A purchasing body for public hospital laboratories is equipping bench robots that move capped vials and small test cassettes between racks, scales and warm cabinets. It needs a small electric gripper with two parallel fingers. Staff now do this work by hand, and hard gripping cracks thin plastic vials, so the gripper must measure how hard it holds. It reaches in flat between shelves, with the vials' axes across its thickness. If the safety relay cuts motor power, it must keep its hold, and staff must be able to free the part by hand.

The motor controller is a separate box in the robot's cabinet. Technicians must be able to unplug and exchange a gripper with hand tools.

The maker is a precision machine shop. It can pay for one small forming tool, and two people assemble at a bench.

| Need | Target or limit |
|---|---|
| Volume | 1,000 a year |
| Price, without controller | 900 euros at most |
| Grip | 40 N at each finger |
| Force reading | within 2 N at 40 N, wherever the part touches the finger |
| Finger travel and speed | 10 mm each, 10 mm/s |
| Parts | flat 14 to 28 mm, round 15 to 28 mm, up to 0.2 kg |
| Thickness | 36 mm at most |
| Width with connector | 110 mm at most |
| Rear mounting face to fingertips | 130 mm at most |
| Mass | 750 g at most |
| Surroundings | dry air, 5 to 55 °C, IP20 |
| Motor supply | 24 V |
| Rear mounting | four M4 on 60 × 18 mm, screws entering 6 mm; two 3 mm pins 24 mm apart |
| Mounting on the flat side | four M4 on 24 × 50 mm; two 3 mm pins 50 mm apart |

## Design

**What the vials ask of the fingers**

A 0.2 kg part weighs 2 N. With smooth fingers at a friction of 0.1, 40 N holds 2 × 0.1 × 40 = 8 N, and 10 N is the least grip that carries the part. So the useful range is about 10 to 40 N. I allow a short peak of 60 N at each jaw. If a part is fixed and one jaw takes the whole stalled drive, I estimate 190 N on that jaw.

**Fitting the motor between the shelves**

A 28 mm square stepper leaves room for walls within 36 mm; a 35 mm one would not. Both jaws should run from one motor, so that they stay centred.

| Drive | At the brief's limits | Result |
|---|---|---|
| Motor in line with a two-handed screw | 42 mm half guide + 25 mm half screw with its bearing + 45 mm motor = 112 mm wide | over 110 mm, even before the connector |
| Rack and pinion, 10 mm pinion | 2 × 40 N × 5 mm = 0.40 N m, over four times the motor's 0.095 N m | needs a reducer, and a brake to keep hold |
| Motor beside the screw, joined by a belt | both fit across an 84 mm body | chosen |

The screw is Tr8 × 1.5, left-handed on one half and right-handed on the other. Its lead angle is atan(1.5 / (π × 7.25)) = 3.8°, so it locks itself at any friction above about 0.064. No brake is needed. A slot in the shaft's end, inside a 7.5 mm hole in the side plate, lets a screwdriver free the part.

The price aim settles the motor: a standard stepper, its shafts ordered to length, with a stock 16:24 tooth belt drive, not a servo with a gearhead.

**Torque from motor to jaw**

- Force: 0.045 N m × 24/16 × 2π × 0.30 / 0.0015 m = 85 N, or 42 N a jaw. The 30% efficiency is my assumption. The motor is rated at 0.095 N m.
- Speed: 10 mm/s on a 1.5 mm lead is 400 rpm at the screw and 600 rpm at the motor.
- Bearings: the two jaws' thrusts cancel in the screw. A flanged 6 × 15 × 5 bearing fixes it endwise, and a 5 × 11 × 5 bearing floats.

**Keeping the long fingers from binding**

The nut pushes 14.5 mm behind the rail's seat and the part pushes back 43.8 mm in front of it. At 40 N that is a couple of 40 × 58.3 = 2,330 N mm on each slider.

A plain slide 29.2 mm long, at a friction of 0.15, would add at least 2 × 0.15 × 2,330 / 29.2 = 24 N of drag. That spoils gentle control. I use crossed rollers: two rows of seven on each slider, 3 mm in diameter, in 90° grooves. I estimate 1,450 MPa at the end rollers at 60 N and 2,550 MPa at 190 N, to be tested. Hence hardened, ground bearing steel.

The rail's 84 mm is just filled: two sliders with end stops take 2 × 31.6 mm, travel takes 20 mm, and 0.8 mm is left for clearances.

Each bronze nut sits in a steel fork on its slider. The fork takes thrust both ways and stops the nut turning, but lets it follow the screw sideways, so screw and guide can't fight. The nuts are also the stops. Shut, they meet on a rubber ring, so they can't jam; open, the right one meets the housing, metal on metal, so the controller must approach that stop slowly lest the thread lock.

**Measuring the grip at the finger**

| Method | Weakness |
|---|---|
| Motor current | efficiency drifting from 30 to 36% shifts 40 N by 8 N |
| Single bending leaf | contact moved 5 mm along the finger changes a 15 mm lever by a third |
| Parallelogram of two leaves | chosen: the gauges add the leaves' bending, and the finger's moment cancels |

The leaves are 0.9 mm thick and 12 mm wide, around a 7.8 mm window. At 40 N they see 20 × 3.9 / 1.62 = 48 MPa in bending and about 14 MPa from the finger's moment, which is low for 7075. The cell sits in a pocket of jaw A. A 0.1 mm gap closes in overload, at about 120 N by estimate.

**Materials and processes at 1,000 a year**

The budget for one tool rules out a die-cast housing if the plug is moulded, so the housing is milled. Side plates, cover, end stops and bearing retainer are laser-cut to serve the price. Sliders, forks, end stops and fingertips are the same on both sides.

| Pieces | Material | Process and what it asks |
|---|---|---|
| Housing, motor plate | 6061 | milled; pockets have cutter radii |
| Side plates, oval cover | 5052, 2 mm | laser-cut, countersunk |
| Rail, sliders | 100Cr6 | milled, induction hardened, ground; grooves run out at both ends |
| Jaws, load cell, fingertips | 7075 | milled, anodised |
| Forks | 42CrMo4 | milled |
| End stops; bearing retainer | DC01; spring steel | laser-cut |
| Lead screw | stainless 303 | turned, seats ground; a relief parts the two threads |
| Nuts | phosphor bronze | turned, slotted |
| Pulley spacer, magnet holder | brass | turned |
| Plug hood | TPU | moulded over the potted board; the one tool |
| Three boards | FR4 | etched, soldered |

Bought: motor, belt, pulleys, bearings, shim, circlip, rubber ring, roller cages, gauges, solder tab, magnet, connectors, cable, crimp ferrule, cable clip, potting resin, standoffs, spacers, knife-cut touch covers, dowels and screws.

**One cable, no loose wires**

A 6 mm robot cable carries the motor phases, 5 V, encoder and force signals. The bridge gives only about 3.3 mV at 40 N, so its amplifier sits inside the gripper, away from the long run beside the motor phases. The sensor's lead passes through jaw and slider, follows the fork and rolls in a loop beside the motor. The three internal leads have plugs that differ in size or ways, so they can't be swapped. A keyed spigot lets the outer plug enter one way only.

**Assembly and service**

1. Run both nuts onto the screw, fit the bearings, and slide the unit in from the plug side.
2. Build both carriages into the rail. With the jaws shut, lower the rail on its dowels, so that the forks enter the nuts.
3. Insert the motor from the far side, tension the belt and close that side.
4. Plug in the leads, close the plug side, grease the screw, and fit the oval cover. Stick on the touch covers, then fit the plug.

The belt comes off behind the far plate alone. The motor leaves the same way, once its leads are unplugged on the plug side. The oval cover gives access for grease. The touch covers hide the screws of the rail, both plates and the oval cover, and the top and flat ones also stick to the edges of rail and plates. So every one that hides a screw or sticks to the piece is peeled off first, and a new one stuck on afterwards.

**Check against the brief**

| Target | Verdict |
|---|---|
| 1,000 a year, one tool | one tool: not shown; the plug hood takes it, and its resin core needs a casting form besides, which the maker must agree to or the core must change; two people's assembly time is to be tested |
| Price | not costed; pieces and assembly must be priced against 900 euros before release; standard stepper and belt, laser-cut plates and shared pieces serve it |
| 40 N a finger | to be tested; 42 N calculated |
| Force reading | to be tested; I estimate within 2% |
| Travel; speed | 26 − 16 = 10 mm each between the stops, with nothing spare, so tolerances for nuts, ring and stop face must be worked out; 10 mm/s to be tested |
| Part sizes | met: flat 12 to 32 mm between the stops for 14 to 28, round from 12.7 to 31 mm for 15 to 28 |
| 0.2 kg | to be tested, also with the weight off centre; at 40 N and a friction of 0.1, 8 N against 2 N |
| Hold without power, hand release | locks by calculation; to be tested under vibration |
| Thickness; width | met: 35 mm of 36; 99.5 mm of 110 with plug; both with touch covers |
| Length | met: 113.5 mm of 130 |
| Mass | about 690 g from the pieces' volumes, 31 g of it touch covers; to be weighed |
| 5 to 55 °C | to be tested; 2.7 W over an estimated 0.25 W/K gives 66 °C, too hot to hold as bare metal, hence the touch covers |
| IP20 | met: the widest gap beside a slider is 7.6 mm, under 12.5 mm |
| 24 V; both mountings | met: phases chopped from 24 V; M4 on 60 × 18 mm with pins 24 mm apart, and on 24 × 50 mm with pins 50 mm apart; walls of 6.7 mm or more take the 6 mm of screw; on the flat side, its touch cover comes off first |
| Exchange with hand tools | met: four plug screws and the mounting screws |

Trade-offs, of which the middle three stay open:

- About 0.1 mm is lost when the motor reverses.
- Only one finger is measured, so jaw B can press unseen on a vial that its rack holds. It needs a cell too, or the controller a low current limit until jaw A touches.
- The measured finger has no overload stop when it is pulled toward the other jaw. The stalled drive gives 62 × 190 / 40 = 295 MPa, under 7075's yield of about 500 MPa, but a knock can give more; a stop must be added.
- The cable's boot stands 2.3 mm behind the rear face, beside the body, so the robot's plate must leave room there; the buyer has yet to confirm it.
- Changing a fingertip takes a short-armed key.

**Hot walls in a warm cabinet**

Staff may steady the body while they free a part, and bare aluminium at 66 °C burns skin within seconds. I estimate that skin at 34 °C meets such a wall at 64 °C, but plastic just as hot at 45 °C, for ten seconds or so.

So every exposed side of the body has a touch cover of soft TPU sheet, 1.5 mm thick and self-adhesive. A knife cuts them, which takes no second tool. On the plug side the cover leaves only a 6.5 mm hole for the screwdriver, and room for the plug and its boot. Where the far and plug covers cross the open ends of the rail's channel, 0.2 mm from an open slider, their thin backing film stays on, so that they can't stick to it. Along the body's edges the metal lies at least 0.8 mm under a 2.5 mm gap, out of a fingertip's reach.

The covers keep some heat in: 0.0015 / (0.2 × 0.0175) = 0.43 K/W, so 2.7 W warms the metal by 1.2 °C more, to 67 °C.

The model shows the covers for mounting at the rear. To mount the gripper on its flat side, technicians peel that cover off and stick one from the box on the rear. Where the robot's plate is smaller than the face, they cut the cover round it.

The jaws stay bare, and so does the rail's channel, which a finger can reach through the 20 mm between open sliders. Its steel, at about 67 °C, would burn that finger, so a guard that moves with the sliders must be added. Before release comes a temperature test with the covers on, which takes in the jaws and the channel.

design.py (build123d, millimetres) builds the pieces and their assembly, and ends with product, the parts list, where each made piece names the folder of its shop programs. Its other words: bodies: what moves as one, the first standing still; joins: how the copies of a body hold; joints: a tree, each at 0 in the pose drawn; stops: copies that meet at the end of a range; couples: gears, screws, belts and cables; cables: drawn only; order: each copy with the way it comes from, and how far; show: about six seconds of the product at work; stands: false if it is held, hung or bolted down; mounted: what a wall, door or bench holds; yearly: how many are made in a year; spec: the ratings, loads, sizes and flows of such a product; drives: what moves each axis; tools: tool points with their payload; tolerances: datums, sizes and fits that matter, by piece. Part 1 of 2:

FILE: design.py
"""Flat electric two-jaw gripper: stepper, toothed belt, left- and right-hand screw, crossed-roller guide, load cell in jaw A."""

import math
from functools import cache

from build123d import *


# Body. x runs along the guide, y = 0 is the rail's seat, and the pieces' z = 0 is the middle of the thickness.
WIDTH, LENGTH, THICK = 84, 65, 32
MID = THICK / 2
SHEET = 2  # side plates and cover
END = WIDTH / 2 - SHEET  # the housing's end faces
EDGE = 0.3  # broken edges and lead-ins
SIDE_R, SIDE_EDGE = 0.8, 0.5  # the side plates' corners and outer chamfer
SIDE_SCREWS = [(y, z) for y in (3.5, LENGTH - 3.5) for z in (3 - MID, MID - 3)]
SCREW_Y = 14.5  # the lead screw's axis
COVER_X, COVER_PITCH, COVER_W, COVER_PLAY = -4.5, 42, 16.5, 0.2
COVER_SCREWS = [(COVER_X + s * COVER_PITCH / 2, SCREW_Y) for s in (-1, 1)]
WINDOW_L, WINDOW_W = 30, 12  # for greasing the screw
TOUCH_T, TOUCH_PLAY, RELEASE_HOLE, BOOT_WAY = 1.5, 0.3, 6.5, 9  # soft covers keep hands off the hot walls; a screwdriver and the cable's boot pass them
TUNNEL_FRONT, TUNNEL_REAR, TUNNEL_H, TUNNEL_R = 24, 58.3, 28.8, 5.2  # the motor's room, with its travel for tensioning
CHAMBER_L, CHAMBER_H, CHAMBER_R = 38, 18, 3.5  # the nuts' room
STOP_FACE = 14.5  # spot face on which the right nut stops
BELT_FLOOR, BELT_FRONT = 26, 4.5  # belt bay, a wall of 1 beyond the cover's recess
EAR_BAY_W, EAR_BAY_REAR, EAR_BAY_R = 9, 63.4, 3.2  # room for the motor plate's rear ear
BAY_FLOOR, BAY_FRONT, BAY_H, BAY_R = -29, 5, 24.6, 6  # board bay
KEY_HOLE = 3.4  # a hexagon key reaches the large pulley through the front wall
MOUNT_THREAD, MOUNT_DEEP, MOUNT_PIN = 4, 7, 3  # mounting faces: the user's screws enter 6 at most
REAR_MOUNTS = [(x, z) for x in (-30, 30) for z in (-9, 9)]
REAR_PINS = [(-12, 0), (12, 0)]
UNDER_ROWS = (11.5, 61.5)
UNDER_MOUNTS = [(x, y) for y in UNDER_ROWS for x in (-12, 12)]
UNDER_PINS = [(0, y) for y in UNDER_ROWS]

# Metric fasteners, by thread
PITCH = {2: 0.4, 2.5: 0.45, 3: 0.5, 4: 0.7}
CLEAR = {2: 2.2, 2.5: 2.8, 3: 3.3}
CAP_HEAD = {2: (3.8, 1.5), 2.5: (4.5, 2)}  # ISO 4762: head, key
COUNTERBORE = {2: 4, 2.5: 5}
SUNK_HEAD = {2: (3.8, 1.2), 2.5: (4.7, 1.5), 3: (5.5, 1.65)}  # ISO 7046: head, height
# Countersinks to ISO 15065: mouth, hole. The M2.5 ones lie close to the side plates' chamfer, so their cone starts under a straight rim
COUNTERSINK = {2: (4.4, 2.6), 2.5: (4.8, 2.8), 3: (6.3, 3.6)}
BUTTON_HEAD = (4.7, 1.5, 1.5)  # ISO 7380 M2.5: head, height, key
POINT = math.tan(math.radians(31))  # a 118 degree drill's point, by its radius
SLIP = 0.03  # a dowel's hole is so much over size in the hardened piece; each ends in a step, so no dowel can work out
TAP_DEEP = 4.7  # blind threads that take 4 mm of screw

# Guide
RAIL_H, RAIL_EDGE = 11, 0.5
CHANNEL_W, RAIL_FLOOR, RAIL_ROW = 17, 4, 12.7
RAIL_SCREWS = [(x, z) for z in (-RAIL_ROW, RAIL_ROW) for x in (-31, 0, 31)]
RAIL_SINK, RAIL_TAP = 1.7, 5.4  # low heads leave 1.4 of steel behind the raceways
RAIL_DOWEL, RAIL_DOWEL_L, RAIL_DOWEL_IN, RAIL_DOWEL_HOLE = 3, 12, 4.5, 8  # the dowels guide the rail while the forks enter the nuts
RAIL_DOWELS = [(-20, -13), (20, -13)]
SLOT_W, SLOT_R, SLOT_SPARE = 13.5, 2.2, 0.4  # the forks and the sensor's lead pass the rail's floor
SLIDER_L, SLIDER_W, SLIDER_BACK, SLIDER_FACE = 29.2, 15, -5, -14
# Crossed rollers, graded to suit each rail. The end ones bear 1,450 MPa at 60 N, and 2,550 with a stalled peak drive of 190 N on one jaw; 4,000 dents
ROLLER_D, ROLLER_L, ROLLER_EDGE, ROLLERS, ROLLER_PITCH = 3, 2.8, 0.4, 7, 3.3
ROW_Y, ROW_Z = -7.3, (CHANNEL_W + SLIDER_W) / 4
VEE = ROLLER_D / math.sqrt(2)  # from a roller's centre to the root of a 90 degree groove
VEE_LEAD_L, VEE_LEAD = 1, 0.2  # the flanks fall away at both ends and lead the rollers in
ROOT_R = 0.5  # inside corners of the hardened pieces
CAGE_L, CAGE_W, CAGE_T, CAGE_PLAY = 24, 5.4, 0.8, 0.04
STOP_T, STOP_BACK, STOP_FRONT, STOP_R, STOP_TAB = 1.2, -5.2, -13.6, 1, 1.3
STOP_SCREWS = [(-9.2, -4), (-9.2, 4)]
STOP_MOUTH = 2 + 2 * EDGE  # the chamfer of their threads clears the fillet under the heads

# Jaws. Each is drawn about its slider's middle, with +x outward.
JAW_X, JAW_SHUT, JAW_OPEN = 25, 16, 26  # a slider's middle: as drawn, shut, open
JAW_L, JAW_W, JAW_R, JAW_FOOT, JAW_FRONT = 30, 17, 2, -19, -37
JAW_SCREWS, JAW_DOWELS = (-5, 5), (-11, 11)
JAW_SINK = 2.7
DOWEL, DOWEL_L, DOWEL_IN = 2, 6, 3.5
DOWEL_PILOT = DOWEL - 0.2
CELL_T, CELL_BACK = 5, -21
SEAT_A, SEAT_B = 0, -CELL_T  # the uprights' inner faces
CELL_SCREWS = (-23.5, -31.5)
CELL_SCREW_SEAT, CELL_TAPS = 13, (4, 3.6)
# The load cell is a parallelogram of two leaves, sunk in jaw A: 1 mV/V at 60 N, wherever the part touches the finger
CELL_FRONT, CELL_W, CELL_R, CELL_FLOOR = -35, 12, 2.5, 11.3
BEAM_IN, BEAM_OUT, LEAF, BASE_T = 1.9, 6.8, 0.9, 3  # the beam's faces, and the arm that is screwed to the jaw
BEAM_FRONT, BEAM_BACK, BEAM_R, NECKS = -32.6, -24.8, 1.3, (-32.5, -25.2)  # the beam's window, and where the slots beside it end
BEAM_X, BASE_X = (BEAM_IN + BEAM_OUT) / 2, CELL_FLOOR - BASE_T
CELL_GAP = 0.1  # overload stops: the plate meets the jaw at about 120 N, and sideways the beam meets its pocket
POCKET_FRONT, POCKET_BACK, POCKET_R, POCKET_FIT = -35.5, -19.5, 2.6, 0.04  # the pocket's foot locates the arm
FOIL, FOIL_W, WIRE_HOLE, TAB = 0.1, 5, 1.5, (3.6, 1.6, 0.15)  # gauges, their wires' way and their solder tab
TAB_X, TAB_Z = 4, 2.4
LEAD_D, LEAD_Z, PASSAGE, PASSAGE_Z = 1, 4.05, (3.2, 7), 1.1  # the sensor's lead passes jaw and slider with its plug on
FINGER_T, FINGER_BACK, FINGER_END, FINGER_TIP_W, FINGER_R, FINGER_ROOT_R = 5, -21.5, -48.5, 8, 1, 1.5
FINGER_SCREWS = [(-28.5, -4.5), (-28.5, 4.5)]
NOTCH_Y, NOTCH_R, NOTCH_DEEP = -43.8, 2.5, 1.1
FORK_X, FORK_T, FORK_W, FORK_GAP = JAW_DOWELS[0], 4, 16, 10.9
FORK_NECK, FORK_ROOT, FORK_TIP = 4.5, 7, 19
FORK_LEAD = 0.8  # the tips find a nut that is 0.8 aside or turned by 14 degrees
FOOT_W, FOOT_END, FOOT_TOP, FORK_SINK = 7, 8.5, -0.5, 2.5
FOOT_START = FORK_X - FORK_T / 2
LEAD_GROOVE_W, LEAD_GROOVE = 1.5, 1.3  # the lead's groove along a prong

# Lead screw, Tr8 x 1.5, drawn along z; left-hand on the plug's side
TR_D, TR_LEAD, TR_ANGLE, TR_TIP = 8, 1.5, 30, 0.49
TR_ROOT, TR_NUT_BORE, TR_NUT_ROOT = 6.2, 6.5, 8.3  # ISO 2904
SHAFT_D, SHAFT_HOLE, SHAFT_END, DRIVER_SLOT, DRIVER_DEEP = 6, 7.5, -41.7, 1, 1.5  # the slot frees a part; 0.1 N m there is the peak grip
RELIEF_W, RELIEF_D = 2.5, 6
JOURNAL_D, JOURNAL_END, STEP_L, FLAT = 5, 39.5, 0.8, 0.5
CENTRE_HOLE = (1.85, 1.6)  # 60 degrees, in the pulley's end
FIXED_D, FIXED_FLANGE, FIXED_FLANGE_T, FIXED_RING, BEARING_W = 15, 17, 1.2, 8.9, 5  # bearing F696
FLOAT_D, FLOAT_RING, FLOAT_X = 11, 6.9, 20.3  # bearing 685, set back from the nut
FLANGE_SEAT, FLANGE_PINCH = 17.4, 0.1  # the flange stands proud of its seat, and the retainer is sprung over it
FIXED_X = BAY_FLOOR - FLANGE_PINCH
SHOULDER = FIXED_X + BEARING_W
SHIM_D, SHIM_T, CLIP_T, CLIP_GROOVE, CLIP_SLOT = 12, 0.5, 0.7, 5.7, 0.8  # DIN 988 and DIN 471
RETAINER_D, RETAINER_BORE, RETAINER_EAR, RETAINER_ARM, RETAINER_TURN = 17.6, 13.2, 2.3, 10.7, 60
RETAINER_SCREWS = [(SCREW_Y + s * RETAINER_ARM * math.cos(math.radians(RETAINER_TURN)), s * RETAINER_ARM * math.sin(math.radians(RETAINER_TURN))) for s in (-1, 1)]
NUT_D, NUT_L, NUT_FLATS, NUT_SLOT = 14, 8, 10.5, FORK_T + 0.04  # open, the right nut meets the chamber's end
NUT_MOUTH = 8.5  # the thread starts in a countersink
NUT_X = JAW_X + FORK_X
BUFFER_BORE, BUFFER_D, BUFFER_T = 9, 13, 2 * (JAW_SHUT + FORK_X) - NUT_L  # shut, the nuts meet on rubber, so that they can't lock

# Motor and belt
MOTOR_S, MOTOR_L, MOTOR_CORNER, MOTOR_CAPS, MOTOR_PITCH = 28, 45, 2.5, (6, 8), 23  # NEMA 11
MOTOR_PILOT, MOTOR_PILOT_H, MOTOR_SHAFT, MOTOR_STUB, MOTOR_TAP = 22, 2, 5, 3.3, 4
MOTOR_LEADS = 4  # the leads leave the rear cap so far from its end
BELT_PITCH, BELT_TEETH, BELT_W, BELT_BACK, BELT_LAND = 2, 48, 4, 0.376, 0.254  # GT2
BELT_TOOTH = [(0.216, 0.706), (0.481, 0.471), (0.68, 0)]
MOTOR_TEETH, SCREW_TEETH, CENTRES = 16, 24, 27.88
MOTOR_Y = SCREW_Y + CENTRES
MOTOR_REAR = BELT_FLOOR - MOTOR_L
MOTOR_SCREWS = [(MOTOR_Y + y * MOTOR_PITCH / 2, z * MOTOR_PITCH / 2) for y in (-1, 1) for z in (-1, 1)]
PLATE_T, PLATE_H, PLATE_FRONT, PLATE_REAR, PLATE_R = 3, 28.2, 16, 57, (3, 4.4)  # motor plate
PLATE_EAR_W, PLATE_EAR_END, PLATE_BAY = 6, 62.2, 17  # the bay passes over the large pulley
TENSION = 0.8  # motor and plate slide so far each way
PLATE_SCREWS = [(20, -11.3), (20, 11.3), (60.4, 0)]
PULLEY_X, PULLEY_HUB_L, PULLEY_FLANGE, PULLEY_FACE = 28.5, 4.5, 0.75, 5
PULLEY_HUB = 13  # only the small pulley has flanges, so that the belt slips off the large one
GRUB_X, GRUB_L = PULLEY_X + PULLEY_HUB_L / 2, 4
BELT_X = PULLEY_X + PULLEY_HUB_L + PULLEY_FLANGE + PULLEY_FACE / 2
SPACER_D, SPACER_BORE = 6.8, 5.1
SPACER_X = FLOAT_X + BEARING_W
MAGNET_D, MAGNET_T, HOLDER_D, HOLDER_GAP, GLUE = 6, 2.5, 7.8, 0.5, 0.05
HOLDER_L = MOTOR_STUB - HOLDER_GAP + MAGNET_T

# Plug. The hood is drawn about the middle of its seat and stands toward -x.
PLUG_Y, PLUG_S, PLUG_H, PLUG_ARM, PLUG_BASE, PLUG_PITCH = 42, 28, 14, 14, 3, 21
PLUG_R, PLUG_NOTCH_R, PLUG_ARM_R, PLUG_DRAFT = 3, 2.5, 0.8, 1
PLUG_WALL, PLUG_REBATE = 2, 2.7  # the hood is moulded over the potted board and cable
SPIGOT, SPIGOT_L, SPIGOT_KEY, SPIGOT_LEAD = (8, 20, 1.5), 5, (1.5, 3.5, 0.7), 0.6  # it is 2.2 into the port before the contacts meet
PORT_PLAY, BAR_PLAY = 0.15, 0.3  # round the spigot, and round the header's bar
PLUG_SCREWS = [(y * PLUG_PITCH / 2, z * PLUG_PITCH / 2) for y in (-1, 1) for z in (-1, 1)]
BOOT_X, BOOT_ROOT, BOOT_TIP, BOOT_END = -6.8, 13, 10, 25.3
BOOT_SLOTS, BOOT_SLOT_W, BOOT_CORE, BOOT_SPINE = (16.7, 19.7, 22.7), 1, 8.4, 2
CABLE_D, CABLE_END = 6, 35
CABLE_START, FERRULE_Y, FERRULE_L, FERRULE_D, CRIMP = 8, 8.4, 3, 7, 0.06  # a ferrule crimped on the jacket anchors the cable behind the wall

# Boards. Each is drawn flat, parts up; its y is the product's z.
PCB, ENCODER_PCB = 1.6, 1.2
POST_D, POST_L = 4.2, 6  # clinch standoffs in the side plate
WAYS, WAY_PITCH, KEY_OFFSET = 8, 2, 2  # two rows of contacts
HEADER_BAR, HEADER_PIN, HEADER_OUT, HEADER_TAIL, SOCKET_H = 2, 0.5, 3.6, 2.8, 4.3
CONTACT_HOLE, BOARD_HOLE = 0.8, 2.7
PLUG_BOARD = (12, 23, 1)
WIRE_ROW = 3.6  # the cable's solder holes on the plug board
SPARE_WAY = 2  # it has no core and no solder hole, so one row's eight cores don't fit the other's seven holes
INTERFACE_BOARD, INTERFACE_TAB = (30, 27.2, 5), (20.5, 21, 2)
INTERFACE_X = POST_L - WIDTH / 2
ENCODER_BOARD, ENCODER_PITCH, ENCODER_POST_D, ENCODER_POST_L = (19.4, 26, 3), 19, 5, 8
ENCODER_X = MOTOR_REAR - ENCODER_POST_L
ENCODER_SCREWS = [(0, -ENCODER_PITCH / 2), (0, ENCODER_PITCH / 2)]
LANE_Y, MOTOR_SOCKET_Z, CELL_SOCKET_Z, LINK_Y = 26.2, -3.7, 5.2, MOTOR_Y + 6.7  # where the leads plug in
CELL_SOCKET_Y, LINK_Z = 25.5, -0.5
CLIP_AT, CLIP_SIZE = -23, (5, 3.4, 4)  # holds the fixed end of the sensor's rolling loop
SH_SOCKET, GH_SOCKET, SOCKET_WALL, PLUG_OUT, PLUG_GRIP = (6, 2.9, 4.25), (8.25, 4.25, 4.05), 0.4, 1.8, 0.04  # JST SH and GH, 4 ways
LINK_SIZE = (7, *SH_SOCKET[1:])  # JST SH, 5 ways: the encoder's plug doesn't enter the sensor's socket

X, Y, Z = Vector(1, 0, 0), Vector(0, 1, 0), Vector(0, 0, 1)
LOW = (Align.CENTER, Align.CENTER, Align.MIN)
HIGH = (Align.CENTER, Align.CENTER, Align.MAX)


def at_x(x):
    """A sketch plane across x, with the coordinates y, z; it extrudes toward +x."""
    return Plane.YZ.offset(x)


def at_y(y):
    """A sketch plane across y, with the coordinates x, z; it extrudes toward -y."""
    return Plane.XZ.offset(-y)


def on_x(x, spots):
    return [(x, y, z) for y, z in spots]


def on_y(y, spots):
    return [(x, y, z) for x, z in spots]


def on_z(z, spots):
    return [(x, y, z) for x, y in spots]


def facing(point, way):
    """The place whose +z points that way."""
    return Plane(origin=point, z_dir=way).location


def turned(*profile):
    """A solid of revolution about z, from (radius, z) corners."""
    with BuildPart() as part:
        with BuildSketch(Plane.XZ):
            Polygon(*profile, align=None)
        revolve(axis=Axis.Z)
    return part.part


def holes(points, way, *steps):
    """Cuts a hole at each point of a face that looks that way; steps are (diameter, depth) corners."""
    corners = [(0, 0), *((d / 2, -deep) for d, deep in steps)]
    cutter = turned(*corners, *([(0, corners[-1][1])] if corners[-1][0] else []))
    with Locations(*[facing(p, way) for p in points]):
        add(cutter, mode=Mode.SUBTRACT)


def plain(d, deep):
    return (d, 0), (d, deep)


def drilled(d, deep):
    return (d, 0), (d, deep), (0, deep + d / 2 * POINT)


def tap_drill(d, deep):
    """Diameter and depth of the hole under a blind thread."""
    return d - PITCH[d], deep + 2 * PITCH[d]


def tapped(d, deep):
    core, floor = tap_drill(d, deep)
    return (d, 0), (d, deep), (core, deep), (core, floor), (0, floor + core / 2 * POINT)


def ream_drill(d, deep):
    """Diameter and depth of the hole under a blind reamed one."""
    return round(d) - 0.2, deep + 0.6


def reamed(d, deep, blind=True):
    core, floor = ream_drill(d, deep)
    return (d + 2 * EDGE, 0), (d, EDGE), (d, deep), *([(core, deep), (core, floor), (0, floor + core / 2 * POINT)] if blind else [])


def stepped(d, through):
    """Drilled through and reamed part of the way: the step keeps the dowel in."""
    return *reamed(d, DOWEL_IN, blind=False), (DOWEL_PILOT, DOWEL_IN), (DOWEL_PILOT, through)


def counterbored(d, sink, deep):
    return (COUNTERBORE[d], 0), (COUNTERBORE[d], sink), (CLEAR[d], sink), (CLEAR[d], deep)


def cone_depth(d, across):
    """How far under the top of a countersunk head its 90 degree cone has that diameter."""
    return round(SUNK_HEAD[d][1] - (across - d) / 2, 3)


def countersunk(d, deep):
    mouth, hole = COUNTERSINK[d]
    rim = cone_depth(d, mouth)
    return (mouth, 0), *([(mouth, rim)] if rim else []), (hole, cone_depth(d, hole)), (hole, deep)


def span(u0, u1, height, r=0):
    """Adds to the sketch a rectangle from u0 to u1, centred in height."""
    with Locations(((u0 + u1) / 2, 0)):
        RectangleRounded(abs(u1 - u0), height, r) if r else Rectangle(abs(u1 - u0), height)


# ---------------------------------------------------------------- body
def tunnel_outline():
    with BuildSketch() as s:
        span(TUNNEL_FRONT, TUNNEL_REAR, TUNNEL_H, TUNNEL_R)
    return s.sketch


def ear_bay_outline():
    with BuildSketch() as s:
        span(TUNNEL_REAR - EAR_BAY_W, EAR_BAY_REAR, EAR_BAY_W, EAR_BAY_R)
    return s.sketch


def belt_bay_outline():
    with BuildSketch() as s:
        span(BELT_FRONT + TUNNEL_H / 2, TUNNEL_REAR - TUNNEL_R, TUNNEL_H)
        with Locations((BELT_FRONT + TUNNEL_H / 2, 0)):
            Circle(TUNNEL_H / 2)
        add([tunnel_outline(), ear_bay_outline()])
    return s.sketch


def board_bay_outline():
    with BuildSketch() as s:
        span(BAY_FRONT, TUNNEL_FRONT + 2 * BAY_R, BAY_H, BAY_R)
        add(tunnel_outline())
    return s.sketch


def cover_outline(play=0):
    with BuildSketch() as s:
        with Locations((COVER_X, SCREW_Y)):
            SlotCenterToCenter(COVER_PITCH, COVER_W + 2 * play)
    return s.sketch


def window_outline():
    with BuildSketch() as s:
        with Locations((COVER_X, SCREW_Y)):
            SlotOverall(WINDOW_L, WINDOW_W)
    return s.sketch


def make_housing():
    with BuildPart() as housing:
        Box(2 * END, LENGTH, THICK, align=(Align.CENTER, Align.MIN, Align.CENTER))
        chamfer(housing.edges(), EDGE)
        for outline, x0, x1 in ((tunnel_outline(), -END, END), (belt_bay_outline(), BELT_FLOOR, END), (board_bay_outline(), -END, BAY_FLOOR)):
            with BuildSketch(at_x(x0)):
                add(outline)
            extrude(amount=x1 - x0, mode=Mode.SUBTRACT)
        with BuildSketch(at_y(0)):
            RectangleRounded(CHAMBER_L, CHAMBER_H, CHAMBER_R)
        extrude(amount=-TUNNEL_FRONT - TUNNEL_R, mode=Mode.SUBTRACT)
        for outline, deep in ((cover_outline(COVER_PLAY), SHEET), (window_outline(), MID)):
            with BuildSketch(Plane.XY.offset(MID)):
                add(outline)
            extrude(amount=-deep, mode=Mode.SUBTRACT)
        # Bearing seats, 15 H7 and 11 H7, bored in line
        seat = FIXED_FLANGE_T - FLANGE_PINCH
        holes([(BAY_FLOOR, SCREW_Y, 0)], -X, *plain(FLANGE_SEAT, seat), (FIXED_D + 2 * EDGE, seat), (FIXED_D, seat + EDGE), (FIXED_D, -BAY_FLOOR))
        holes([(CHAMBER_L / 2, SCREW_Y, 0)], -X, *reamed(FLOAT_D, BELT_FLOOR - CHAMBER_L / 2, blind=False))
        holes([(CHAMBER_L / 2 - CHAMBER_R, SCREW_Y, 0)], -X, *plain(STOP_FACE, CHAMBER_R))
        for side in (-1, 1):
            holes(on_x(side * END, SIDE_SCREWS), side * X, *tapped(2.5, TAP_DEEP))
        holes(on_x(BAY_FLOOR, RETAINER_SCREWS), -X, *tapped(2, TAP_DEEP))
        holes(on_x(BELT_FLOOR, PLATE_SCREWS), X, *tapped(2.5, TAP_DEEP + 1))
        holes(on_y(0, RAIL_SCREWS), -Y, *tapped(2.5, RAIL_TAP))
        holes(on_y(0, RAIL_DOWELS), -Y, *reamed(RAIL_DOWEL, RAIL_DOWEL_IN))
        holes([(GRUB_X, 0, 0)], -Y, *plain(KEY_HOLE, SCREW_Y))
        # The cover's blind thread lies over the bearing, so its drill is flat
        core, floor = tap_drill(3, TAP_DEEP)
        holes(on_z(MID - SHEET, COVER_SCREWS[:1]), Z, *plain(3, TAP_DEEP), (core, TAP_DEEP), (core, floor))
        holes(on_z(MID - SHEET, COVER_SCREWS[1:]), Z, *plain(3, MID / 2))
        holes(on_y(LENGTH, REAR_MOUNTS), Y, *plain(MOUNT_THREAD, MOUNT_DEEP + TUNNEL_R))
        holes(on_y(LENGTH, REAR_PINS), Y, *reamed(MOUNT_PIN, MOUNT_DEEP, blind=False))
        holes(on_z(-MID, UNDER_MOUNTS), -Z, *tapped(MOUNT_THREAD, MOUNT_DEEP))
        holes(on_z(-MID, UNDER_PINS), -Z, *reamed(MOUNT_PIN, MOUNT_DEEP))
    return housing.part


def side_outline():
    with BuildSketch() as s:
        span(0, LENGTH, THICK, SIDE_R)
    return s.sketch


def make_far_plate():
    with BuildPart() as plate:
        extrude(side_outline(), SHEET)
        chamfer(plate.faces().sort_by(Axis.Z)[-1].edges(), SIDE_EDGE)
        holes(on_z(SHEET, SIDE_SCREWS), Z, *countersunk(2.5, SHEET))
    return plate.part


def spigot_outline(play=0):
    """The plug's nose, with a key on one side, about the plug's middle."""
    (wide, long, r), (key_h, key_w, key_r) = SPIGOT, SPIGOT_KEY
    with BuildSketch() as s:
        with Locations((0, KEY_OFFSET)):
            RectangleRounded(wide + 2 * play, long + 2 * play, r + play)
        with Locations((wide / 2, KEY_OFFSET)):
            RectangleRounded(2 * (key_h + play), key_w + 2 * play, key_r + play)
    return s.sketch


def plug_plate_outline():
    with BuildSketch() as s:
        add(side_outline())
        with Locations((SCREW_Y, 0)):
            Circle(SHAFT_HOLE / 2, mode=Mode.SUBTRACT)
        with Locations((PLUG_Y, 0)):
            add(spigot_outline(PORT_PLAY), mode=Mode.SUBTRACT)
    return s.sketch


def make_plug_plate():
    """Its outer face is z = 0."""
    with BuildPart() as plate:
        extrude(plug_plate_outline(), SHEET)
        chamfer(plate.faces().sort_by(Axis.Z)[0].outer_wire().edges(), SIDE_EDGE)
        holes([(PLUG_Y + y, z, 0) for y, z in PLUG_SCREWS], -Z, *plain(POST_D, SHEET))
        holes(on_z(0, SIDE_SCREWS), -Z, *countersunk(2.5, SHEET))
    return plate.part


def make_cover():
    with BuildPart() as cover:
        extrude(cover_outline(), SHEET)
        holes(on_z(SHEET, COVER_SCREWS), Z, *countersunk(3, SHEET))
    return cover.part


# ---------------------------------------------------------------- guide
def raceways(length, root):
    """Cuts the 90 degree grooves in which both rows of rollers run; their roots point outward (1) or inward (-1)."""
    for row in (-1, 1):
        with BuildSketch(mode=Mode.PRIVATE) as vee:
            with Locations((ROW_Y, row * ROW_Z)):
                RectangleRounded(ROLLER_D, ROLLER_D, ROOT_R, rotation=45)
        extrude(at_x(0) * vee.sketch, amount=length / 2, both=True, mode=Mode.SUBTRACT)
        deeper = Pos(0, 0, root * row * VEE_LEAD * math.sqrt(2))
        for end in (-1, 1):
            loft([at_x(end * (length / 2 - VEE_LEAD_L)) * vee.sketch, deeper * (at_x(end * length / 2) * vee.sketch)], ruled=True, mode=Mode.SUBTRACT)


def passage_outline():
    with BuildSketch() as s:
        with Locations((0, PASSAGE_Z)):
            SlotOverall(PASSAGE[1], PASSAGE[0], rotation=90)
    return s.sketch


def rail_slots_outline():
    with BuildSketch() as s:
        for side in (-1, 1):
            span(side * (JAW_SHUT + FOOT_START - SLOT_SPARE), side * (JAW_OPEN + FOOT_END + SLOT_SPARE), SLOT_W, SLOT_R)
    return s.sketch


def make_rail():
    with BuildPart() as rail:
        Box(WIDTH, RAIL_H, THICK, align=(Align.CENTER, Align.MAX, Align.CENTER))
        chamfer(rail.edges().filter_by(Axis.X).group_by(Axis.Y)[0], RAIL_EDGE)
        with BuildSketch(at_x(0)):
            span(-2 * RAIL_H, -RAIL_FLOOR, CHANNEL_W, ROOT_R)
        extrude(amount=WIDTH / 2, both=True, mode=Mode.SUBTRACT)
        raceways(WIDTH, 1)
        with BuildSketch(at_y(0)):
            add(rail_slots_outline())
        extrude(amount=RAIL_FLOOR, mode=Mode.SUBTRACT)
        holes(on_y(-RAIL_H, RAIL_SCREWS), -Y, *counterbored(2.5, RAIL_SINK, RAIL_H))
        holes(on_y(0, RAIL_DOWELS), Y, *reamed(RAIL_DOWEL + SLIP, RAIL_DOWEL_HOLE))
    return rail.part


def make_slider():
    high = SLIDER_BACK - SLIDER_FACE
    with BuildPart() as slider:
        with BuildSketch(at_y(SLIDER_BACK)):
            Rectangle(SLIDER_L, SLIDER_W)
        extrude(amount=high)
        raceways(SLIDER_L, -1)
        holes([(x, SLIDER_FACE, 0) for x in JAW_SCREWS], -Y, *plain(2.5, high))  # the jaw's screws from the front, the fork's from behind
        holes([(x, SLIDER_FACE, 0) for x in JAW_DOWELS], -Y, *stepped(DOWEL + SLIP, high))
        holes([(FORK_X, SLIDER_BACK, 0)], Y, *reamed(DOWEL + SLIP, DOWEL_IN, blind=False))
        with BuildSketch(at_y(SLIDER_BACK)):
            add(passage_outline())
        extrude(amount=high, mode=Mode.SUBTRACT)
        for side in (-1, 1):
            holes(on_x(side * SLIDER_L / 2, STOP_SCREWS), side * X, (STOP_MOUTH, 0), (2, EDGE), *tapped(2, TAP_DEEP)[1:])
    return slider.part


def stop_outline():
    """Two tabs reach into the rail's grooves and keep the cages in."""
    with BuildSketch() as s:
        span(STOP_FRONT, STOP_BACK, SLIDER_W)
        fillet(s.vertices().group_by(Axis.X)[0], STOP_R)
        with Locations((ROW_Y, -SLIDER_W / 2), (ROW_Y, SLIDER_W / 2)):
            Circle(STOP_TAB)
    return s.sketch


def make_end_stop():
    with BuildPart() as stop:
        extrude(stop_outline(), STOP_T)
        holes(on_z(STOP_T, STOP_SCREWS), Z, *countersunk(2, STOP_T))
    return stop.part


# ---------------------------------------------------------------- jaws
def jaw_block(seat):
    """An L: the foot lies on the slider, and the upright's inner face is at x = seat."""
    high = SLIDER_FACE - JAW_FRONT
    with BuildPart() as jaw:
        with BuildSketch(at_y(SLIDER_FACE)):
            RectangleRounded(JAW_L, JAW_W, JAW_R)
        extrude(amount=high)
        fillet(jaw.faces().sort_by(Axis.Y)[0].edges(), JAW_R)
        with BuildSketch(at_y(JAW_FOOT)):
            span(-JAW_L, seat, 2 * JAW_W)
        extrude(amount=high, mode=Mode.SUBTRACT)
        holes([(x, JAW_FRONT, 0) for x in JAW_SCREWS], -Y, *counterbored(2.5, JAW_FOOT - JAW_FRONT + JAW_SINK, high))
        holes([(JAW_DOWELS[0], SLIDER_FACE, 0)], Y, *stepped(DOWEL, SLIDER_FACE - JAW_FOOT))
        holes([(JAW_DOWELS[1], SLIDER_FACE, 0)], Y, *reamed(DOWEL, DOWEL_IN))
    return jaw.part


def pocket_outline(play):
    with BuildSketch() as s:
        span(POCKET_FRONT, POCKET_BACK, CELL_W + play, POCKET_R)
    return s.sketch


POCKET_STEPS = ((POCKET_FIT + 2 * CELL_GAP, BASE_X), (POCKET_FIT, CELL_FLOOR))


def make_jaw_a():
    with BuildPart() as jaw:
        add(jaw_block(SEAT_A))
        for play, floor in POCKET_STEPS:
            with BuildSketch(at_x(SEAT_A)):
                add(pocket_outline(play))
            extrude(amount=floor - SEAT_A, mode=Mode.SUBTRACT)
        holes([(JAW_L / 2, y, 0) for y in CELL_SCREWS], X, *counterbored(2, JAW_L / 2 - CELL_SCREW_SEAT, JAW_L / 2 - CELL_FLOOR))
        with BuildSketch(at_y(SLIDER_FACE)):
            add(passage_outline())
        extrude(amount=SLIDER_FACE - CELL_BACK, mode=Mode.SUBTRACT)
    return jaw.part


def make_jaw_b():
    with BuildPart() as jaw:
        add(jaw_block(SEAT_B))
        holes(on_x(SEAT_B, FINGER_SCREWS), -X, *tapped(2.5, TAP_DEEP))
    return jaw.part


def cell_outline():
    with BuildSketch() as s:
        span(JAW_FRONT, CELL_BACK, JAW_W, JAW_R)
    return s.sketch


def beam_outline():
    with BuildSketch() as s:
        span(CELL_FRONT, CELL_BACK, CELL_W, CELL_R)
    return s.sketch


def beam_window_outline(inset=0):
    with BuildSketch() as s:
        with Locations((BEAM_X, (BEAM_FRONT + BEAM_BACK) / 2)):
            RectangleRounded(BEAM_OUT - BEAM_IN - 2 * (LEAF + inset), BEAM_BACK - BEAM_FRONT - 2 * inset, BEAM_R - inset)
    return s.sketch


# Two slots free the beam: it hangs from the arm at the rear, and carries the plate at the front. Each is x0, x1, its round end, its open end
BEAM_SLOTS = ((SEAT_A - CELL_GAP, BEAM_IN, NECKS[0], CELL_BACK + 2), (BEAM_OUT, BASE_X, NECKS[1], CELL_FRONT - 2))


def make_flexure():
    """The arm is screwed into the jaw, the fingertip to the plate."""
    with BuildPart() as cell:
        for outline, x0, x1 in ((cell_outline(), SEAT_B, SEAT_A - CELL_GAP), (beam_outline(), SEAT_A - CELL_GAP, CELL_FLOOR)):
            with BuildSketch(at_x(x0)):
                add(outline)
            extrude(amount=x1 - x0)
        chamfer(cell.faces().sort_by(Axis.X)[-1].edges(), EDGE)
        with BuildSketch():
            add(beam_window_outline())
            for x0, x1, y0, y1 in BEAM_SLOTS:
                with Locations(((x0 + x1) / 2, (y0 + y1) / 2)):
                    SlotOverall(abs(y1 - y0), x1 - x0, rotation=90)
        extrude(amount=JAW_W, both=True, mode=Mode.SUBTRACT)
        core, floor = tap_drill(2, CELL_TAPS[0])
        holes([(CELL_FLOOR, CELL_SCREWS[0], 0)], X, *plain(2, CELL_TAPS[0]), (core, CELL_TAPS[0]), (core, floor))
        holes([(CELL_FLOOR, CELL_SCREWS[1], 0)], X, *plain(2, CELL_TAPS[1]))
        holes(on_x(SEAT_B, FINGER_SCREWS), -X, *plain(2.5, CELL_T))
        holes([(BEAM_X, CELL_BACK, 0)], Y, *plain(WIRE_HOLE, CELL_BACK - BEAM_BACK + BEAM_R))
    return cell.part


def make_gauges():
    """One foil lines the window and has a grid at each end of both leaves. The full bridge adds their bending, and the finger's moment cancels."""
    with BuildPart() as foil:
        with BuildSketch():
            add(beam_window_outline())
            add(beam_window_outline(FOIL), mode=Mode.SUBTRACT)
            with Locations((BEAM_X, BEAM_BACK)):
                Rectangle(BEAM_OUT - BEAM_IN, BEAM_R, mode=Mode.SUBTRACT)
        extrude(amount=FOIL_W / 2, both=True)
    return foil.part


def make_solder_tab():
    with BuildPart() as tab:
        with BuildSketch(at_y(CELL_BACK)):
            with Locations((TAB_X, TAB_Z)):
                Rectangle(*TAB[:2])
        extrude(amount=-TAB[2])
    return tab.part


def finger_outline():
    with BuildSketch() as s:
        span(JAW_FRONT, FINGER_BACK, JAW_W)
        span(FINGER_END, JAW_FRONT, FINGER_TIP_W)
        roots = s.vertices().group_by(Axis.X)[1].sort_by(Axis.Y)[1:3]
        fillet([v for v in s.vertices() if v not in roots], FINGER_R)
        fillet([v for v in s.vertices() if any((Vector(v) - Vector(r)).length < 0.01 for r in roots)], FINGER_ROOT_R)
    return s.sketch


GRIP_X = SEAT_B - FINGER_T


def make_fingertip():
    with BuildPart() as finger:
        with BuildSketch(at_x(GRIP_X)):
            add(finger_outline())
        extrude(amount=FINGER_T)
        with Locations((GRIP_X + NOTCH_DEEP - NOTCH_R, NOTCH_Y)):
            Cylinder(NOTCH_R, JAW_W, mode=Mode.SUBTRACT)
        holes(on_x(GRIP_X, FINGER_SCREWS), -X, *counterbored(2.5, JAW_SINK, FINGER_T))
    return finger.part


def make_fork():
    """Pushes and pulls the nut and keeps it from turning, but lets it follow the screw."""
    with BuildPart() as fork:
        with BuildSketch(at_x(FOOT_START)):
            span(SLIDER_BACK, FORK_NECK, FOOT_W)
            span(FORK_NECK, FORK_TIP, FORK_W)
        extrude(amount=FORK_T)
        chamfer(fork.edges().filter_by(Axis.Z).group_by(Axis.Y)[-1], FORK_LEAD)
        with BuildSketch(at_x(FOOT_START)):
            span(FORK_ROOT, FORK_TIP, FORK_GAP)
            Polygon((FORK_TIP - FORK_LEAD, -FORK_GAP / 2), (FORK_TIP, -FORK_GAP / 2 - FORK_LEAD), (FORK_TIP, FORK_GAP / 2 + FORK_LEAD), (FORK_TIP - FORK_LEAD, FORK_GAP / 2), align=None)
        extrude(amount=FORK_T, mode=Mode.SUBTRACT)
        with BuildSketch(at_y(FOOT_TOP)):
            span(FOOT_START, FOOT_END, FOOT_W)
        extrude(amount=FOOT_TOP - SLIDER_BACK)
        with BuildSketch(Plane.XY.offset(FORK_W / 2)):
            with Locations((FORK_X, FORK_TIP / 2)):
                Rectangle(LEAD_GROOVE_W, FORK_TIP)
        extrude(amount=-LEAD_GROOVE, mode=Mode.SUBTRACT)
        holes([(x, FOOT_TOP, 0) for x in JAW_SCREWS], Y, *counterbored(2.5, FORK_SINK, FOOT_TOP - SLIDER_BACK))
        holes([(FORK_X, SLIDER_BACK, 0)], -Y, *reamed(DOWEL, DOWEL_IN))
    return fork.part


# ---------------------------------------------------------------- drive
@cache
def thread_turn(root, mouth, left):
    """One turn of a trapezoidal groove, from the root's radius to the mouth's; it starts on +x at z = 0."""
    flare = TR_TIP / 2 + abs(mouth - root) * math.tan(math.radians(TR_ANGLE / 2))
    with BuildPart() as groove:
        with BuildLine() as path:
            Helix(TR_LEAD, TR_LEAD, root, lefthand=left)
        with BuildSketch(Plane.XZ):
            Polygon((root, -TR_TIP / 2), (mouth, -flare), (mouth, flare), (root, TR_TIP / 2), align=None)
        sweep(path=path.line, is_frenet=True)
    return groove.part


def thread(root, mouth, left, z0, z1, phase=0):
    """The turns of a groove that passes z = phase on +x, and covers z0 to z1."""
    turns = range(math.floor((z0 - phase) / TR_LEAD), math.ceil((z1 - phase) / TR_LEAD))
    return [Pos(0, 0, phase + k * TR_LEAD) * thread_turn(root, mouth, left) for k in turns]


THREAD_END = FLOAT_X - STEP_L
CLIP_X = FIXED_X - SHIM_T
GROOVE_X = CLIP_X - CLIP_T  # the circlip bears on its groove's outer flank


def threaded_length(z0, z1, left):
    with BuildPart() as length:
        with Locations((0, 0, z0)):
            Cylinder(TR_D / 2, z1 - z0, align=LOW)
        add(thread(TR_ROOT / 2, TR_D / 2 + 0.2, left, z0 - TR_TIP, z1 + TR_TIP), mode=Mode.SUBTRACT)
    return length.part


def make_lead_screw():
    shaft, journal, relief = SHAFT_D / 2, JOURNAL_D / 2, RELIEF_D / 2
    with BuildPart() as screw:
        add(turned((0, SHAFT_END), (shaft - EDGE, SHAFT_END), (shaft, SHAFT_END + EDGE), (shaft, GROOVE_X), (CLIP_GROOVE / 2, GROOVE_X),
                   (CLIP_GROOVE / 2, GROOVE_X + CLIP_SLOT), (shaft, GROOVE_X + CLIP_SLOT), (relief, FLOAT_X), (journal, FLOAT_X), (journal, JOURNAL_END - EDGE),
                   (journal - EDGE, JOURNAL_END), (CENTRE_HOLE[0] / 2, JOURNAL_END), (0, JOURNAL_END - CENTRE_HOLE[1])))
        with Locations((0, 0, SHAFT_END)):
            Box(DRIVER_SLOT, SHAFT_D, DRIVER_DEEP, align=LOW, mode=Mode.SUBTRACT)
        with Locations((0, FLAT - journal, GRUB_X)):
            Box(JOURNAL_D, 2 * FLAT, PULLEY_HUB_L, align=(Align.CENTER, Align.MAX, Align.CENTER), mode=Mode.SUBTRACT)
        add(threaded_length(SHOULDER, -RELIEF_W / 2, left=True))
        add(threaded_length(RELIEF_W / 2, THREAD_END, left=False))
    return screw.part


def nut_phase(left):
    """Where the nut's groove lies on +x, so that it meets the screw's thread."""
    return (TR_LEAD / 2 + (NUT_X if left else -NUT_X)) % TR_LEAD


def make_nut(left):
    with BuildPart() as nut:
        Cylinder(NUT_D / 2, NUT_L)
        chamfer(nut.edges().filter_by(GeomType.CIRCLE), EDGE)
        for side in (-1, 1):
            holes([(0, 0, side * NUT_L / 2)], side * Z, (NUT_MOUTH, 0), (TR_NUT_BORE, (NUT_MOUTH - TR_NUT_BORE) / 2), (TR_NUT_BORE, NUT_L / 2))
        with Locations(*[(side * (NUT_FLATS + NUT_D) / 2, 0) for side in (-1, 1)]):
            Box(NUT_D, NUT_D, NUT_SLOT, mode=Mode.SUBTRACT)
        add(thread(TR_NUT_ROOT / 2, TR_NUT_BORE / 2 - 0.2, left, -NUT_L / 2 - TR_TIP, NUT_L / 2 + TR_TIP, nut_phase(left)), mode=Mode.SUBTRACT)
    return nut.part


def make_left_nut():
    return make_nut(True)


def make_right_nut():
    return make_nut(False)


def retainer_outline():
    with BuildSketch() as s:
        Circle(RETAINER_D / 2)
        SlotCenterToCenter(2 * RETAINER_ARM, 2 * RETAINER_EAR, rotation=RETAINER_TURN)
        fillet([v for v in s.vertices() if abs(Vector(v).length - RETAINER_D / 2) < 0.01], 1.5)
        Circle(RETAINER_BORE / 2, mode=Mode.SUBTRACT)
        with PolarLocations(RETAINER_ARM, 2, RETAINER_TURN):
            Circle(CLEAR[2] / 2, mode=Mode.SUBTRACT)
    return s.sketch


def make_retainer():
    with BuildPart() as retainer:
        extrude(retainer_outline(), STOP_T)
    return retainer.part


def make_pulley_spacer():
    with BuildPart() as spacer:
        Cylinder(SPACER_D / 2, PULLEY_X - SPACER_X, align=LOW)
        Hole(SPACER_BORE / 2)
    return spacer.part


def motor_plate_outline():
    with BuildSketch() as s:
        span(PLATE_FRONT, PLATE_REAR, PLATE_H)
        fillet(s.vertices().group_by(Axis.X)[0], PLATE_R[0])
        fillet(s.vertices().group_by(Axis.X)[-1], PLATE_R[1])
        span(PLATE_REAR, PLATE_EAR_END, PLATE_EAR_W)
        fillet(s.vertices().group_by(Axis.X)[-2].sort_by(Axis.Y)[1:3], 1.5)
        fillet(s.vertices().group_by(Axis.X)[-1], 1.5)
        with Locations((SCREW_Y, 0)):
            Circle(PLATE_BAY / 2, mode=Mode.SUBTRACT)
    return s.sketch


def motor_plate_slots_outline():
    """The plate slides along these to tension the belt; the rear one is open."""
    with BuildSketch() as s:
        with Locations(*PLATE_SCREWS[:2]):
            SlotCenterToCenter(2 * TENSION, CLEAR[2.5])
        with Locations((PLATE_SCREWS[2][0] + TENSION, 0)):
            SlotCenterToCenter(4 * TENSION, CLEAR[2.5])
    return s.sketch


PILOT_BORE = MOTOR_PILOT + 0.1


def make_motor_plate():
    with BuildPart() as plate:
        with BuildSketch():
            add(motor_plate_outline())
            add(motor_plate_slots_outline(), mode=Mode.SUBTRACT)
        extrude(amount=PLATE_T)
        holes([(MOTOR_Y, 0, PLATE_T)], Z, *plain(PILOT_BORE, PLATE_T))  # NEMA 11 pilot and screws
        holes(on_z(PLATE_T, MOTOR_SCREWS), Z, *plain(CLEAR[2.5], PLATE_T))
    return plate.part


def make_magnet_holder():
    with BuildPart() as holder:
        Cylinder(HOLDER_D / 2, HOLDER_L, align=LOW)
        holes([(0, 0, HOLDER_L)], Z, *plain(MAGNET_D + GLUE, MAGNET_T), (MOTOR_SHAFT + GLUE, MAGNET_T), (MOTOR_SHAFT + GLUE, HOLDER_L))
    return holder.part


# ---------------------------------------------------------------- plug and boards
def cross_outline(inset=0):
    with BuildSketch() as s:
        Rectangle(PLUG_S - 2 * inset, PLUG_ARM - 2 * inset)
        Rectangle(PLUG_ARM - 2 * inset, PLUG_S - 2 * inset)
        fillet(s.vertices().sort_by_distance((0, 0, 0))[4:], PLUG_ARM_R)
        fillet(s.vertices().sort_by_distance((0, 0, 0))[:4], PLUG_NOTCH_R + inset)
    return s.sketch


def potted_room():
    """What the resin fills, behind the plug board."""
    with BuildPart() as room:
        with BuildSketch(at_x(-PLUG_REBATE)):
            add(cross_outline(PLUG_WALL))
        extrude(amount=PLUG_REBATE + PLUG_WALL - PLUG_H, taper=PLUG_DRAFT)
    return room.part


def along_cable(y):
    return facing((BOOT_X, y, 0), Y)


def make_cable():
    return turned((0, 0), (CABLE_D / 2, 0), (CABLE_D / 2, CABLE_END - CABLE_START), (0, CABLE_END - CABLE_START))


def make_potting():
    with BuildPart() as resin:
        add(potted_room())
        add([along_cable(CABLE_START) * make_cable(), along_cable(FERRULE_Y) * make_ferrule()], mode=Mode.SUBTRACT)
        add(at_x(PCB - PLUG_REBATE).location * make_socket(), mode=Mode.SUBTRACT)
    return resin.part


def plug_insert():
    """Potting, cable, board and socket, as they stand in the hood's mould."""
    with BuildPart() as insert:
        add([potted_room(), along_cable(CABLE_START) * make_cable()])
        with BuildSketch(at_x(-PLUG_REBATE)):
            add(plug_board_outline())
        extrude(amount=PCB)
        add(at_x(PCB - PLUG_REBATE + SOCKET_H).location * contact_strip(SOCKET_H))
    return insert.part


def make_plug_hood():
    root = PLUG_S / 2 - 1
    with BuildPart() as boot:
        with Locations(facing((BOOT_X, root, 0), Y)):
            Cone(BOOT_ROOT / 2, BOOT_TIP / 2, BOOT_END - root, align=LOW)
        for side in (-1, 1):
            with BuildSketch(at_x(BOOT_X + side * BOOT_SPINE / 2)):
                with Locations(*[(y, 0) for y in BOOT_SLOTS]):
                    Rectangle(BOOT_SLOT_W, 2 * BOOT_ROOT)
            extrude(amount=side * BOOT_ROOT / 2, taper=-PLUG_DRAFT, mode=Mode.SUBTRACT)
            with BuildSketch(at_x(BOOT_X)):
                span(BOOT_END, BOOT_END + 1, 2 * BOOT_ROOT)
            extrude(amount=side * BOOT_ROOT / 2, taper=-PLUG_DRAFT, mode=Mode.SUBTRACT)
        with Locations(facing((BOOT_X, root, 0), Y)):
            Cylinder(BOOT_CORE / 2, BOOT_SLOTS[-1] + BOOT_SLOT_W - root, align=LOW)
    with BuildPart() as hood:
        with BuildSketch(at_x(0)):
            add(cross_outline())
        extrude(amount=-PLUG_H, taper=PLUG_DRAFT)
        fillet(hood.faces().sort_by(Axis.X)[0].edges(), 0.4)
        with BuildSketch(at_x(0)):
            RectangleRounded(PLUG_S, PLUG_S, PLUG_R)
        extrude(amount=-PLUG_BASE, taper=PLUG_DRAFT)
        add(boot.part)
        with BuildSketch(at_x(0)):
            add(spigot_outline())
        extrude(amount=SPIGOT_L, taper=PLUG_DRAFT)
        chamfer(hood.faces().sort_by(Axis.X)[-1].edges(), SPIGOT_LEAD)
        with BuildSketch(at_x(PCB - PLUG_REBATE + SOCKET_H)):
            with Locations((0, KEY_OFFSET)):
                RectangleRounded(2 * (WAY_PITCH + BAR_PLAY), WAYS * WAY_PITCH + 2 * BAR_PLAY, BAR_PLAY)
        extrude(amount=SPIGOT_L, taper=-PLUG_DRAFT, mode=Mode.SUBTRACT)
        add(plug_insert(), mode=Mode.SUBTRACT)
        holes(on_x(0, PLUG_SCREWS), X, *plain(CLEAR[2.5], PLUG_BASE))
    return hood.part


CONTACTS = [(row * WAY_PITCH / 2, KEY_OFFSET + (k - (WAYS - 1) / 2) * WAY_PITCH) for k in range(WAYS - 1, -1, -1) for row in (1, -1)]
WIRE_HOLES = {k: (math.copysign(WIRE_ROW, x), y) for k, (x, y) in enumerate(CONTACTS) if k + 1 != SPARE_WAY}


def board(outline, thickness, screws=(), pins=()):
    with BuildPart() as pcb:
        extrude(outline, thickness)
        for spots, d in ((screws, BOARD_HOLE), (pins, CONTACT_HOLE)):
            if spots:
                holes(on_z(thickness, spots), Z, *plain(d, thickness))
    return pcb.part


def plug_board_outline():
    return RectangleRounded(*PLUG_BOARD, mode=Mode.PRIVATE)


def interface_board_outline():
    with BuildSketch() as s:
        RectangleRounded(*INTERFACE_BOARD)
        span(-INTERFACE_TAB[0], 0, *INTERFACE_TAB[1:])
        fillet([v for v in s.vertices() if abs(abs(v.Y) - INTERFACE_TAB[1] / 2) < 0.01 and v.X > -INTERFACE_BOARD[0] / 2], 1.5)
    return s.sketch


def encoder_board_outline():
    return RectangleRounded(*ENCODER_BOARD, mode=Mode.PRIVATE)


def make_plug_board():
    return board(plug_board_outline(), PCB, pins=[*CONTACTS, *WIRE_HOLES.values()])


def make_interface_board():
    return board(interface_board_outline(), PCB, PLUG_SCREWS, CONTACTS)


def make_encoder_board():
    return board(encoder_board_outline(), ENCODER_PCB, ENCODER_SCREWS)

# ---------------------------------------------------------------- bought parts
def cap_screw(d, length):
    head, key = CAP_HEAD[d]
    with BuildPart() as screw:
        add(turned((0, -length), (0.38 * d, -length), (d / 2, 0.12 * d - length), (d / 2, 0), (head / 2, 0), (head / 2, 0.9 * d), (head / 2 - 0.08 * d, d), (0, d)))
        with BuildSketch(Plane.XY.offset(d)):
            RegularPolygon(key / 2, 6, major_radius=False)
        extrude(amount=-0.55 * d, mode=Mode.SUBTRACT)
    return screw.part


def sunk_screw(d, length):
    head, high = SUNK_HEAD[d]
    with BuildPart() as screw:
        add(turned((0, -length), (0.4 * d, -length), (d / 2, 0.1 * d - length), (d / 2, -high), (head / 2, -cone_depth(d, head)), (head / 2, 0), (0, 0)))
        with BuildSketch(Plane.XZ, Plane.YZ):  # the cross recess
            Polygon((-0.55 * d, 0), (-0.15 * d, -0.55 * d), (0.15 * d, -0.55 * d), (0.55 * d, 0), align=None)
        extrude(amount=0.12 * d, both=True, mode=Mode.SUBTRACT)
    return screw.part


def button_screw(d, length):
    head, high, key = BUTTON_HEAD
    with BuildPart() as screw:
        add(turned((0, -length), (0.38 * d, -length), (d / 2, 0.12 * d - length), (d / 2, 0), (head / 2, 0), (head / 2, 0.25 * high), (0.4 * head, 0.7 * high), (0.25 * head, high), (0, high)))
        with BuildSketch(Plane.XY.offset(high)):
            RegularPolygon(key / 2, 6, major_radius=False)
        extrude(amount=-0.65 * high, mode=Mode.SUBTRACT)
    return screw.part


def make_set_screw():
    with BuildPart() as screw:
        add(turned((0, -GRUB_L), (1.15, -GRUB_L), (1.5, 0.35 - GRUB_L), (1.5, 0), (0, 0)))
        with BuildSketch():
            RegularPolygon(0.75, 6, major_radius=False)
        extrude(amount=-1.2, mode=Mode.SUBTRACT)
    return screw.part


def dowel(d, length):
    return turned((0, 0), (0.4 * d, 0), (d / 2, 0.1 * d), (d / 2, length - 0.1 * d), (0.4 * d, length), (0, length))


def tube(bore, outside, length):
    return turned((bore / 2, 0), (outside / 2, 0), (outside / 2, length), (bore / 2, length))


def make_ferrule():
    return tube(CABLE_D - CRIMP, FERRULE_D, FERRULE_L)


def roller(play=0):
    r, end = ROLLER_D / 2 + play, ROLLER_L / 2 + play
    return turned((0, -end), (r - ROLLER_EDGE, -end), (r, ROLLER_EDGE - end), (r, end - ROLLER_EDGE), (r - ROLLER_EDGE, end), (0, end))


ROLLER_ROW = [Pos((k - (ROLLERS - 1) / 2) * ROLLER_PITCH, 0, 0) * Rot(45 * (-1) ** k, 0, 0) for k in range(ROLLERS)]


def make_cage():
    """Its pockets close round the rollers, which stay in."""
    with BuildPart() as cage:
        with BuildSketch():
            RectangleRounded(CAGE_L, CAGE_W, 0.5)
        extrude(amount=CAGE_T / 2, both=True)
        with Locations(*ROLLER_ROW):
            add(roller(CAGE_PLAY), mode=Mode.SUBTRACT)
    return cage.part


def outer_ring(ring, outside, flange=0):
    """With its shields, which lie 0.3 under the faces."""
    r0, r1, r2 = ring / 2 + 0.05, outside / 2 - 1, outside / 2
    foot = [(flange / 2, 0), (flange / 2, FIXED_FLANGE_T), (r2, FIXED_FLANGE_T)] if flange else [(r2, 0)]
    return turned((r0, 0.3), (r1, 0.3), (r1, 0), *foot, (r2, BEARING_W), (r1, BEARING_W), (r1, BEARING_W - 0.3), (r0, BEARING_W - 0.3))


def make_circlip():
    inner, lug, band, gap, wide, eye = CLIP_GROOVE / 2, 2.7, 1.3, 1.5, 2.4, 1.2
    across = (gap + wide) / 2
    with BuildPart() as ring:
        with BuildSketch():
            with Locations((0, 0.2 * band)):
                Circle(inner + 0.8 * band)
            with Locations((-across, -0.6 * inner), (across, -0.6 * inner)):
                Rectangle(wide, inner + lug, align=(Align.CENTER, Align.MAX))
            Circle(inner + lug, mode=Mode.INTERSECT)
            Circle(inner, mode=Mode.SUBTRACT)
            Rectangle(gap, inner + 2 * lug, align=(Align.CENTER, Align.MAX), mode=Mode.SUBTRACT)
            with Locations(*[(x, -math.sqrt((inner + lug - eye) ** 2 - across**2)) for x in (-across, across)]):
                Circle(eye / 2, mode=Mode.SUBTRACT)
        extrude(amount=CLIP_T)
    return ring.part


def motor_length(top, long):
    with BuildPart() as block:
        with Locations((0, 0, top)):
            Box(MOTOR_S, MOTOR_S, long, align=HIGH)
        chamfer(block.edges().filter_by(Axis.Z), MOTOR_CORNER)
        Cylinder(MOTOR_SHAFT / 2 + 0.05, 3 * MOTOR_L, mode=Mode.SUBTRACT)
    return block.part


MOTOR_FRONT_TAPS = [(y - MOTOR_Y, z, 0) for y, z in MOTOR_SCREWS]
MOTOR_REAR_TAPS = on_z(-MOTOR_L, ENCODER_SCREWS)


def make_motor_caps():
    with BuildPart() as caps:
        add([motor_length(0, MOTOR_CAPS[0]), motor_length(MOTOR_CAPS[1] - MOTOR_L, MOTOR_CAPS[1]), tube(MOTOR_SHAFT + 0.1, MOTOR_PILOT, MOTOR_PILOT_H)])
        holes(MOTOR_FRONT_TAPS, Z, *plain(2.5, MOTOR_TAP))
        holes(MOTOR_REAR_TAPS, -Z, *plain(2.5, MOTOR_TAP))
        with Locations((-MOTOR_S / 2, 0, MOTOR_LEADS - MOTOR_L)):
            Box(4, 5.5, 2.5, mode=Mode.SUBTRACT)
    return caps.part


def make_motor_stator():
    return motor_length(-MOTOR_CAPS[0], MOTOR_L - sum(MOTOR_CAPS))


def make_motor_shaft():
    with BuildPart() as shaft:
        with Locations((0, 0, -MOTOR_L - MOTOR_STUB)):
            Cylinder(MOTOR_SHAFT / 2, MOTOR_STUB + MOTOR_L + JOURNAL_END - BELT_FLOOR, align=LOW)
        chamfer(shaft.edges().filter_by(GeomType.CIRCLE), EDGE)
        with Locations((FLAT - MOTOR_SHAFT / 2, 0, PULLEY_X - BELT_FLOOR)):
            Box(2 * FLAT, MOTOR_SHAFT, MOTOR_L, align=(Align.MAX, Align.CENTER, Align.MIN), mode=Mode.SUBTRACT)
    return shaft.part


def pitch_radius(teeth):
    return teeth * BELT_PITCH / (2 * math.pi)


BELT_SLOPE = math.asin((pitch_radius(SCREW_TEETH) - pitch_radius(MOTOR_TEETH)) / CENTRES)
BELT_RUN = CENTRES * math.cos(BELT_SLOPE)


def belt_point(s, h):
    """The point s along the loop, clockwise from the top of the large pulley, and h outside the pitch line."""
    r1, r2, a = pitch_radius(SCREW_TEETH), pitch_radius(MOTOR_TEETH), BELT_SLOPE
    if s < BELT_RUN:
        return (r1 + h) * math.sin(a) + s * math.cos(a), (r1 + h) * math.cos(a) - s * math.sin(a)
    s -= BELT_RUN
    if s < r2 * (math.pi - 2 * a):
        t = math.pi / 2 - a - s / r2
        return CENTRES + (r2 + h) * math.cos(t), (r2 + h) * math.sin(t)
    s -= r2 * (math.pi - 2 * a)
    if s < BELT_RUN:
        return CENTRES + (r2 + h) * math.sin(a) - s * math.cos(a), -(r2 + h) * math.cos(a) - s * math.sin(a)
    t = a - math.pi / 2 - (s - BELT_RUN) / r1
    return (r1 + h) * math.cos(t), (r1 + h) * math.sin(t)


def make_belt():
    half = [(u, -BELT_LAND - deep) for u, deep in BELT_TOOTH]
    teeth = [belt_point((k + 0.5) * BELT_PITCH + u, h) for k in range(BELT_TEETH) for u, h in [(-u, h) for u, h in half[::-1]] + half]
    (x1, y1), (x2, y2) = belt_point(0, BELT_BACK), belt_point(BELT_RUN, BELT_BACK)
    with BuildPart() as belt:
        with BuildSketch():
            with BuildLine():
                Line((x1, y1), (x2, y2))
                ThreePointArc((x2, y2), (CENTRES + pitch_radius(MOTOR_TEETH) + BELT_BACK, 0), (x2, -y2))
                Line((x2, -y2), (x1, -y1))
                ThreePointArc((x1, -y1), (-pitch_radius(SCREW_TEETH) - BELT_BACK, 0), (x1, y1))
            make_face()
            Polygon(*teeth, align=None, mode=Mode.SUBTRACT)
        extrude(amount=BELT_W / 2, both=True)
    return belt.part
